**Product:** a small glass sample vial with a screw cap, sold in boxes of 100 sets.

**Who and why**
- Laboratories that keep liquids, powders and tablets on the bench, in the refrigerator or in the freezer.
- The cap comes right off for each use. Nobody pierces it.

**Use targets**
- Working fill 3 mL, with at least 1 mL more free below the neck.
- Contents visible without opening.
- A straight tool 7 mm wide reaches the bottom.
- Stands capped and empty on a 10 degree slope.
- Holds 2 bar for 10 s in a leak test.
- Breakaway torque 300 N mm or less.
- The outside wipes clean with ethanol.

**Must fit**
- Rack holes of 15.5 to 16 mm at 18 mm pitch.
- Storage boxes with 52 mm of clear height.
- Other 13-425 ware, both ways. Neck: 12.9 mm over the thread, 11.4 mm at its root, 2.12 mm pitch, single start, right hand, 8 mm from rim to shoulder. Cap: 13.3 mm at the thread's root.

**Environment**
- Freezer at -40 °C; steam at 121 °C for 20 minutes with the cap loosened.
- Whatever touches the sample must withstand water, ethanol and common organic solvents without swelling or leaching.

**Business**
- 2,000,000 sets a year.
- Empty set no heavier than 7 g, for freight.
- Factory cost up to USD 0.15 a set, without the box.

**Maker**
- A laboratory-ware firm with plastics and rubber moulding, metal pressing, machining, and hot and cold glass working. It also buys from catalogue suppliers of closures, seals, films and fittings.

The designer's answer:

## What the brief fixes

The rack limits the body's diameter, the storage box limits its height, and the 13-425 finish sets the neck. Between them I need 4 mL below the neck.

Three loads matter:

- **Closing torque.** Once the seal has relaxed, I expect breakaway at about 29% of the closing torque, so the 300 N mm limit would allow about 1,000 N mm. But breakaway is higher straight after closing, about 360 N mm for a cap closed at 500 N mm, so I close at 350 N mm.
- **Leak test.** Even if 2 bar acts over the whole 11.4 mm lip, it lifts the cap with only 0.2 × π × 5.7² = 20 N.
- **Temperature.** The cap is loose in the autoclave, so steam never pressurises the vial.

## Fitting 4 mL between rack and lid

A 15 mm body leaves 0.5 mm in the smallest rack hole. With a 1 mm wall its bore is 13 mm, or 133 mm² of section. The straight bore is 33.6 mm long and holds about 4.4 mL. The glass is 44 mm high, and 46.72 mm with its cap.

| Choice | Taken | Alternative | Why the alternative loses |
|---|---|---|---|
| Body | 15 mm across | 13 mm, same wall | 95 mm² of bore needs 42 mm of depth for 4 mL; with bottom, shoulder, neck and cap that is about 55 mm, over the 52 mm limit |
| Glass forming | Drawn tubing, 1 mm wall | Moulded glass, 1.5 mm wall | Adds 19.6 mm² × 34 mm × 2.23 mg/mm³ = 1.5 g, for about 7.4 g in all |
| Mouth | 8 mm | 9.4 mm | The lip would be 1 mm wide; its rounded edges take 0.8 mm, leaving 0.2 mm flat |
| Seal | Flat faced liner | Plug moulded on the cap | A tooled bore varies by about 0.4 mm, 5% of its diameter, and a plastic plug creeps |
| Seal material | Silicone faced with PTFE | Bare silicone | Swells in organic solvents |
| Cap | Polypropylene | Phenolic | Creeps less, but is brittle in a thin skirt and must cure in the mould |

## A rim that seals and a bottom that stands

The lip runs from 8 to 11.4 mm. After a 0.5 mm radius inside and 0.3 mm outside, 0.9 mm of flat remains to press on the liner.

The bottom is pushed up by 0.3 mm, so the vial rests on a ring and cannot rock on a bulge. The heel radius is 1.2 mm, which puts the tipping edge at a radius of 6.3 mm. The capped, empty vial has its centre of mass about 25 mm up, so it tips at atan(6.3/25) = 14 degrees.

Inside, the shoulder slopes towards the mouth and its corners are rounded, so the vial drains upside down.

## Letting only the liner stop the cap

The thread is round, because it is tooled in soft glass. Neck and cap are both drawn plain at 13.15 mm, between the finish's 12.9 and 13.3 mm; the tooling forms the real threads.

The neck's thread starts 1.6 mm below the rim. The plain lip above it enters the cap first. The cap has a 0.5 mm lead-in, and its own thread starts 0.8 mm up.

Closed, 3.58 mm of thread overlaps: 3.58/2.12 = 1.7 turns. The skirt stays about 2 mm clear of the shoulder, and the neck's crest is still more than 0.5 mm short of the end of the cap's thread. The liner is therefore the only stop.

At 350 N mm, the rim sinks about 0.18 mm into the 1.3 mm liner, a squeeze of 14%. From first touch, that takes 0.18/2.12 of a turn, or 31 degrees.

With friction of about 0.25 in the thread (0.34 with its slope and inclined flanks) and 0.08 on PTFE, the closing force is roughly 350/(6.1 × 0.34 + 4.9 × 0.08) = 140 N. That is about 3 MPa over the pressed part of the rim. The squeezed silicone acts as the spring that keeps the thread loaded. The helix rises at 3.2 degrees, against a friction angle of 14, so the cap does not unwind.

## Keeping the liner in the cap

The liner is 12 mm across and its seat 11.7 mm, so it is gripped without glue and leaves with the cap. A short cone leads it in. The 11.4 mm lip has 0.15 mm of room a side within the seat.

The seat is also narrower than the cap thread's 11.86 mm crests. The head of the mould's core can therefore pass through them as it unscrews.

## A thin skirt under a solid roof

Nobody pierces the cap, so its roof is solid, 1.6 mm thick. The wall round the seat is also about 1.6 mm.

Behind the real thread's root the skirt is only about 0.85 mm thick. Its direct tension is 140/(π × 14.1 × 0.84) = 3.8 MPa. Bending and the thread's notch raise this locally to an estimated 17 MPa, against a yield of some 32 MPa. At 700 N mm the same point would reach 17 × 700/350 = 34 MPa, so the capping machine's clutch is set to slip at 350 N mm. Users reclose the cap by hand, without that clutch, so their torques must be measured before release; if they come near 700 N mm, the skirt needs a thicker wall.

## Making two million

| Piece | Material | Process | What it asks of the shape |
|---|---|---|---|
| Vial | Borosilicate glass 3.3 | Tubing formed in the flame, neck tooled on a mandrel, then annealed | A shape of revolution no wider than the tube; even body wall; rounded corners; coarse thread |
| Cap | Medical PP, white | Injection moulding, hot tip at the roof's centre, unscrewing core | Outside draft; a hold against the core's torque; no undercut but the thread |
| Liner | Silicone, 60 Shore A, with 0.13 mm PTFE | Bought 13-425 septum, 12 × 1.3 mm | A seat made to the stock size |

Pulling the cap straight off its threaded core would stretch the thread's crests from 11.86 to 13.3 mm, or 12%, and could damage them. The core unscrews instead. Twenty notches inside the cap's mouth fit the teeth of a fixed ring, which stops the cap from turning and then pushes it out. They are 0.8 mm high, below the thread. The band round the mouth, 15.4 mm across, leaves about 0.5 mm of wall behind them, and less at its rounded lower edge. The skirt above it has 1 degree of draft.

The cost aim favours tubing over machined or ground glass, and a stock septum over a special seal.

## Assembly

1. Inspect, wash and dry the annealed vials.
2. Feed the caps mouth up and press in the liners, silicone to the roof and PTFE outward.
3. Check by camera for missing, doubled or inverted liners.
4. Screw the lined caps on at 350 N mm.
5. Leak-test samples and pack 100 sets to a box.

## Check against the brief

| Target | Verdict |
|---|---|
| 3 mL plus 1 mL free | Met for unfrozen samples: about 4.4 mL below the shoulder. Missed in the freezer, where I limit the fill to 1.5 mL |
| Contents visible | Met: clear glass |
| 7 mm tool | Met: 8 mm mouth |
| 10 degree slope | Met: about 14 degrees |
| 2 bar for 10 s | To be tested; 20 N of lift against about 140 N of closing force, or 56 N after creep |
| Breakaway up to 300 N mm | To be tested: by the friction above, a cap closed at 500 N mm would need about 360 N mm straight after closing. Closed at 350 N mm, it needs 360 × 350/500 = 252 N mm, and about 252 × 0.4 = 100 N mm once the seal has relaxed. The lower torque leaves 140 N on the seal instead of 200 N, so the leak test must be run at that torque |
| Outside wipes clean | Missed in one place: skirt and body are smooth, but the 2 mm gap under the closed cap is hard to wipe. Question for the buyer: may it be wiped with the cap off, since a skirt that closes it could land on the shoulder of other 13-425 ware before the liner seals? |
| Racks | Met: 15 mm body; 2.6 mm between caps at 18 mm pitch, or 1.6 mm if two neighbours shift towards each other in 16 mm holes |
| 52 mm clear height | Met: 46.72 mm |
| 13-425 interchange | To be tested with gauges and other ware |
| -40 °C and 121 °C | To be tested |
| Sample contact | To be tested by extraction; inside the closed vial the sample meets only glass and PTFE |
| 2,000,000 a year | To be tested: the processes suit this volume, but no output rate is worked out |
| 7 g | Met: about 6 g (glass 5.2, cap 0.5, liner 0.2) |
| USD 0.15 | Not costed; tubing, a moulded cap and a stock liner serve it, but whether they meet it isn't shown until their prices, forming and assembly are added up |

Weak spots still open:

- **Grip.** 350 N mm on a 15 mm cap needs 23 N of friction at each of two fingers. Wet fingers will slip first on the smooth skirt. Ribs would help, but they would collect dirt. The skirt therefore needs wide, shallow ribs that still wipe clean; they aren't in the model yet.
- **Creep.** PP relaxes, and I estimate that the seal force settles at 40% of its 140 N, near 56 N. Storage tests must confirm that.
- **Cold.** PP is brittle in the freezer, so a dropped cap may crack. Drop tests at -40 °C must settle whether the cap needs a tougher grade. Water grows by 9% on freezing and can press on the glass even with free space above it, so I limit a frozen fill to 1.5 mL. Yet 3 mL is the normal fill, and glass cracked by ice cuts. Thicker glass cannot hold water shut in by ice, so before release 3 mL must freeze at -40 °C without breakage in tests with the vials slanted, which widens the free surface. The box tells users to freeze them so, and no fuller than 1.5 mL. The model that follows has no proven way to freeze 3 mL yet; these tests hold up its release.
- **Moulding.** The thick corner between roof and skirt may sink slightly.

design.py (build123d, millimetres) builds the pieces and their assembly, and ends with product, the parts list, where each made piece names the folder of its shop programs. Its other words: bodies: what moves as one, the first standing still; joins: how the copies of a body hold; joints: a tree, each at 0 in the pose drawn; holds_by: the pair that keeps a setting, or hand, or load; stops: copies that meet at the end of a range; order: each copy with the way it comes from, and how far; show: about six seconds of the product at work; comes_out: pulls right out; yearly: how many are made in a year; spec: the ratings, loads, sizes and flows of such a product.

FILE: design.py
"""Glass screw-cap sample vial: a body of glass tubing, a white PP cap and a PTFE-faced silicone liner."""

from math import radians, tan

from build123d import *


# Vial
BODY_D = 15
WALL = 1
VIAL_H = 44
HEEL_R = 1.2
FOOT_D = 11  # the ring that it stands on
DISH_D = 6
DISH_H = 0.3  # the bottom is pushed up, so that it can't rock
DISH_R = 3
SHOULDER_H = 0.4  # rise of the shoulder's cone
SHOULDER_R = 1.5
MOUTH_D = 8
GLAZE_R = 0.3  # fire-polished edges of rim and thread
LEAD_IN = 0.5  # at the mouths of vial and cap

# 13-425 finish, the usual one for this body: a round thread, neck 12.9 and cap 13.3. Both are drawn plain at one size
THREAD_D = 13.15
PITCH = 2.12  # single start, right hand
THREAD_H = 4.6  # just over two turns
NECK_D = 11.4  # the thread's root
NECK_H = 8  # rim to shoulder
LIP_H = 1.6  # rim to the first crest, so that only the liner stops the cap
FLANK_H = 0.4  # root to crest, along the axis

# Liner: the standard septum for 13-425 caps, silicone with PTFE bonded to the sample's side
LINER_D = 12
LINER_T = 1.3
SQUEEZE = 0.18  # the rim presses this far into the liner at the closing torque

# Cap
CAP_H = 8.7
SKIRT_D = 15.1  # just above the band
DRAFT = 1
TOP_R = 1
BAND_D = 15.4
BAND_H = 1.1
BAND_SLOPE_H = 0.6
BAND_R = 0.3
ROOF = 1.6
SEAT_D = 11.7  # grips the liner; narrower than the thread's crests (11.86), so that the core unscrews through them
SEAT_CONE_H = 0.5  # leads the liner from the thread into its seat
RUN_OUT_R = 0.6  # between that cone and the thread
CORNER_R = 0.3  # of the seat

# Notches inside the cap's mouth, by which the mould holds it while the core unscrews
NOTCHES = 20
NOTCH_W = 1.1
NOTCH_H = 0.8  # the thread starts above them
NOTCH_D = 14.4  # across their backs
NOTCH_DRAFT = 3
NOTCH_R = 0.2

# Levels of the vial, from its base
SHOULDER_Z = VIAL_H - NECK_H
NECK_THREAD_TOP = VIAL_H - LIP_H
NECK_THREAD_END = NECK_THREAD_TOP - THREAD_H

# Levels of the cap, from its mouth
CEILING_Z = CAP_H - ROOF
SEAT_Z = CEILING_Z - LINER_T
CAP_THREAD_TOP = SEAT_Z - SEAT_CONE_H

CAP_Z = VIAL_H - SQUEEZE - SEAT_Z  # the closed cap's mouth above the floor

# Half sections, as corners: (radius, height, rounding)
VIAL_OUTSIDE = [
    (0, DISH_H, 0),
    (DISH_D / 2, DISH_H, DISH_R),
    (FOOT_D / 2, 0, DISH_R),
    (BODY_D / 2, 0, HEEL_R),
    (BODY_D / 2, SHOULDER_Z - SHOULDER_H, SHOULDER_R),
    (NECK_D / 2, SHOULDER_Z, WALL / 2),
    (NECK_D / 2, NECK_THREAD_END - FLANK_H, GLAZE_R),
    (THREAD_D / 2, NECK_THREAD_END, GLAZE_R),
    (THREAD_D / 2, NECK_THREAD_TOP, GLAZE_R),
    (NECK_D / 2, NECK_THREAD_TOP + FLANK_H, GLAZE_R),
    (NECK_D / 2, VIAL_H, GLAZE_R),
]
VIAL_INSIDE = [
    (0, DISH_H + WALL, 0),
    (DISH_D / 2, DISH_H + WALL, DISH_R),
    (BODY_D / 2 - WALL, WALL, WALL),
    (BODY_D / 2 - WALL, SHOULDER_Z - SHOULDER_H - WALL, WALL),
    (MOUTH_D / 2, SHOULDER_Z, 2 * WALL),
    (MOUTH_D / 2, VIAL_H, LEAD_IN),
]
CAP_OUTSIDE = [
    (0, CAP_H, 0),
    (SKIRT_D / 2 - (CAP_H - BAND_H - BAND_SLOPE_H) * tan(radians(DRAFT)), CAP_H, TOP_R),
    (SKIRT_D / 2, BAND_H + BAND_SLOPE_H, TOP_R),
    (BAND_D / 2, BAND_H, TOP_R),
    (BAND_D / 2, 0, BAND_R),
]
CAP_INSIDE = [
    (0, CEILING_Z, 0),
    (SEAT_D / 2, CEILING_Z, CORNER_R),
    (SEAT_D / 2, SEAT_Z, CORNER_R),
    (THREAD_D / 2, CAP_THREAD_TOP, RUN_OUT_R),
    (THREAD_D / 2, LEAD_IN, 0),
    (THREAD_D / 2 + LEAD_IN, 0, 0),
]

NECK_THREAD = {"male": True, "d": THREAD_D, "pitch": PITCH, "from": [0, 0, NECK_THREAD_TOP], "to": [0, 0, NECK_THREAD_END]}
CAP_THREAD = {"male": False, "d": THREAD_D, "pitch": PITCH, "from": [0, 0, NOTCH_H], "to": [0, 0, CAP_THREAD_TOP]}


def make_vial():
    corners = VIAL_OUTSIDE + VIAL_INSIDE[::-1]
    with BuildPart() as vial:
        with BuildSketch(Plane.XZ):
            with BuildLine():
                FilletPolyline([c[:2] for c in corners], radius=[c[2] for c in corners], close=True)
            make_face()
        revolve(axis=Axis.Z)
    return vial.part


def make_cap():
    with BuildPart() as notch:
        with BuildSketch():
            Rectangle(NOTCH_W, NOTCH_W, align=(Align.MAX, Align.CENTER))
        extrude(amount=NOTCH_H, taper=NOTCH_DRAFT)
        fillet(notch.edges() - notch.edges().group_by(Axis.Z)[0], NOTCH_R)

    corners = CAP_OUTSIDE + CAP_INSIDE[::-1]
    with BuildPart() as cap:
        with BuildSketch(Plane.XZ):
            with BuildLine():
                FilletPolyline([c[:2] for c in corners], radius=[c[2] for c in corners], close=True)
            make_face()
        revolve(axis=Axis.Z)
        with PolarLocations(NOTCH_D / 2, NOTCHES):
            add(notch.part, mode=Mode.SUBTRACT)
    return cap.part


def make_liner():
    with BuildPart() as liner:
        with BuildSketch():
            Circle(LINER_D / 2)
        extrude(amount=LINER_T)
    return liner.part


if __name__ == "__main__":
    assembly = Compound(children=[
        Location((0, 0, 0)) * make_vial(),  # Vial-1
        Location((0, 0, CAP_Z)) * make_cap(),  # Cap-1
        Location((0, 0, CAP_Z + SEAT_Z)) * make_liner(),  # Liner-1
    ])

# Handling: degrees from closed, torques in N mm, forces in N
OPEN = round(360 * (NECK_THREAD_TOP - CAP_Z - NOTCH_H) / PITCH)  # the threads have parted, and the cap lifts off
SEATED = round(360 * SQUEEZE / PITCH)  # the liner just touches the rim
CLOSING, OPENING, RUNNING = 350, 252, 5  # opening straight after closing, before the seal relaxes
WEIGHT = 0.06
CAP_GRIP = [SKIRT_D / 2, 0, CAP_Z + CAP_H / 2]
BODY_GRIP = [BODY_D / 2, 0, SHOULDER_Z - BODY_D / 2]
RUBBING = [["Liner-1", "Vial-1"], ["Cap-1", "Vial-1"]]

FREEZER_C, ROOM_C, AUTOCLAVE_C = -40, 40, 121  # the cap is loosened for the autoclave

product = {
    "name": "Glass screw-cap sample vial",
    "yearly": 2_000_000,
    "pieces": {
        "Vial": {"folder": "vial", "material": "borosilicate glass 3.3", "finish": "clear", "threads": [NECK_THREAD]},
        "Cap": {"folder": "cap", "material": "PP medical", "finish": "#f4f3f0 plastic", "threads": [CAP_THREAD]},
        "Liner": {"bought": "13-425 septum 12 x 1.3, silicone 60 Shore A faced with 0.13 PTFE", "material": "PTFE-faced silicone",
                  "finish": "white plastic", "grams": 0.2},
    },
    "bodies": {"vial": ["Vial-1"], "cap": ["Cap-1", "Liner-1"]},
    "joins": [["Liner-1", "Cap-1", "press"]],
    "joints": [{"name": "cap", "type": "screw", "on": "vial", "moves": "cap", "at": [0, 0, VIAL_H], "axis": [0, 0, 1],
                "pitch": PITCH, "range": [0, OPEN], "comes_out": True, "holds_by": ["Liner-1", "Vial-1"]}],
    "stops": [{"joint": "cap", "at": 0, "between": ["Liner-1", "Vial-1"]}],
    "order": [
        {"put": ["Vial-1"]},
        {"group": "lined cap", "steps": [{"put": ["Cap-1"]}, {"put": ["Liner-1"], "from": [0, 0, -1], "travel": CAP_H}]},  # silicone to the roof
        {"put": ["@lined cap"], "from": [0, 0, 1], "travel": CAP_H},
    ],
    "show": [{"move": {"cap": OPEN}, "seconds": 3}, {"move": {"cap": 0}, "seconds": 3}],
    "spec": {
        "size": [BAND_D, BAND_D, CAP_Z + CAP_H],
        "grams": 6,
        "mates": [["Vial-1", "13-425 neck"], ["Cap-1", "13-425 cap"]],
        "wetted": ["Vial-1", "Liner-1"],
        "meets": ["water", "ethanol", "autoclave"],
        "range_c": [FREEZER_C, AUTOCLAVE_C],
        "celsius": [FREEZER_C, ROOM_C],
        "loads": [{"joint": "cap", "newton_metres": CLOSING / 1000}],
        "acts": [
            {"act": "lift", "mate": "bench", "from": 0, "to": VIAL_H, "grip": "Vial-1", "at": BODY_GRIP,
             "by": ["weight"], "curve": [[0, WEIGHT], [VIAL_H, WEIGHT]], "source": "worked"},
            {"act": "screw cap open", "joint": "cap", "from": 0, "to": OPEN, "grip": "Cap-1", "at": CAP_GRIP, "hold": "Vial-1",
             "by": RUBBING, "curve": [[0, OPENING], [SEATED, RUNNING], [OPEN, RUNNING]], "source": "worked from friction"},
            {"act": "screw cap close", "joint": "cap", "from": OPEN, "to": 0, "grip": "Cap-1", "at": CAP_GRIP, "hold": "Vial-1",
             "by": RUBBING, "curve": [[OPEN, RUNNING], [SEATED, RUNNING], [0, CLOSING]], "source": "worked from the breakaway limit"},
        ],
    },
}
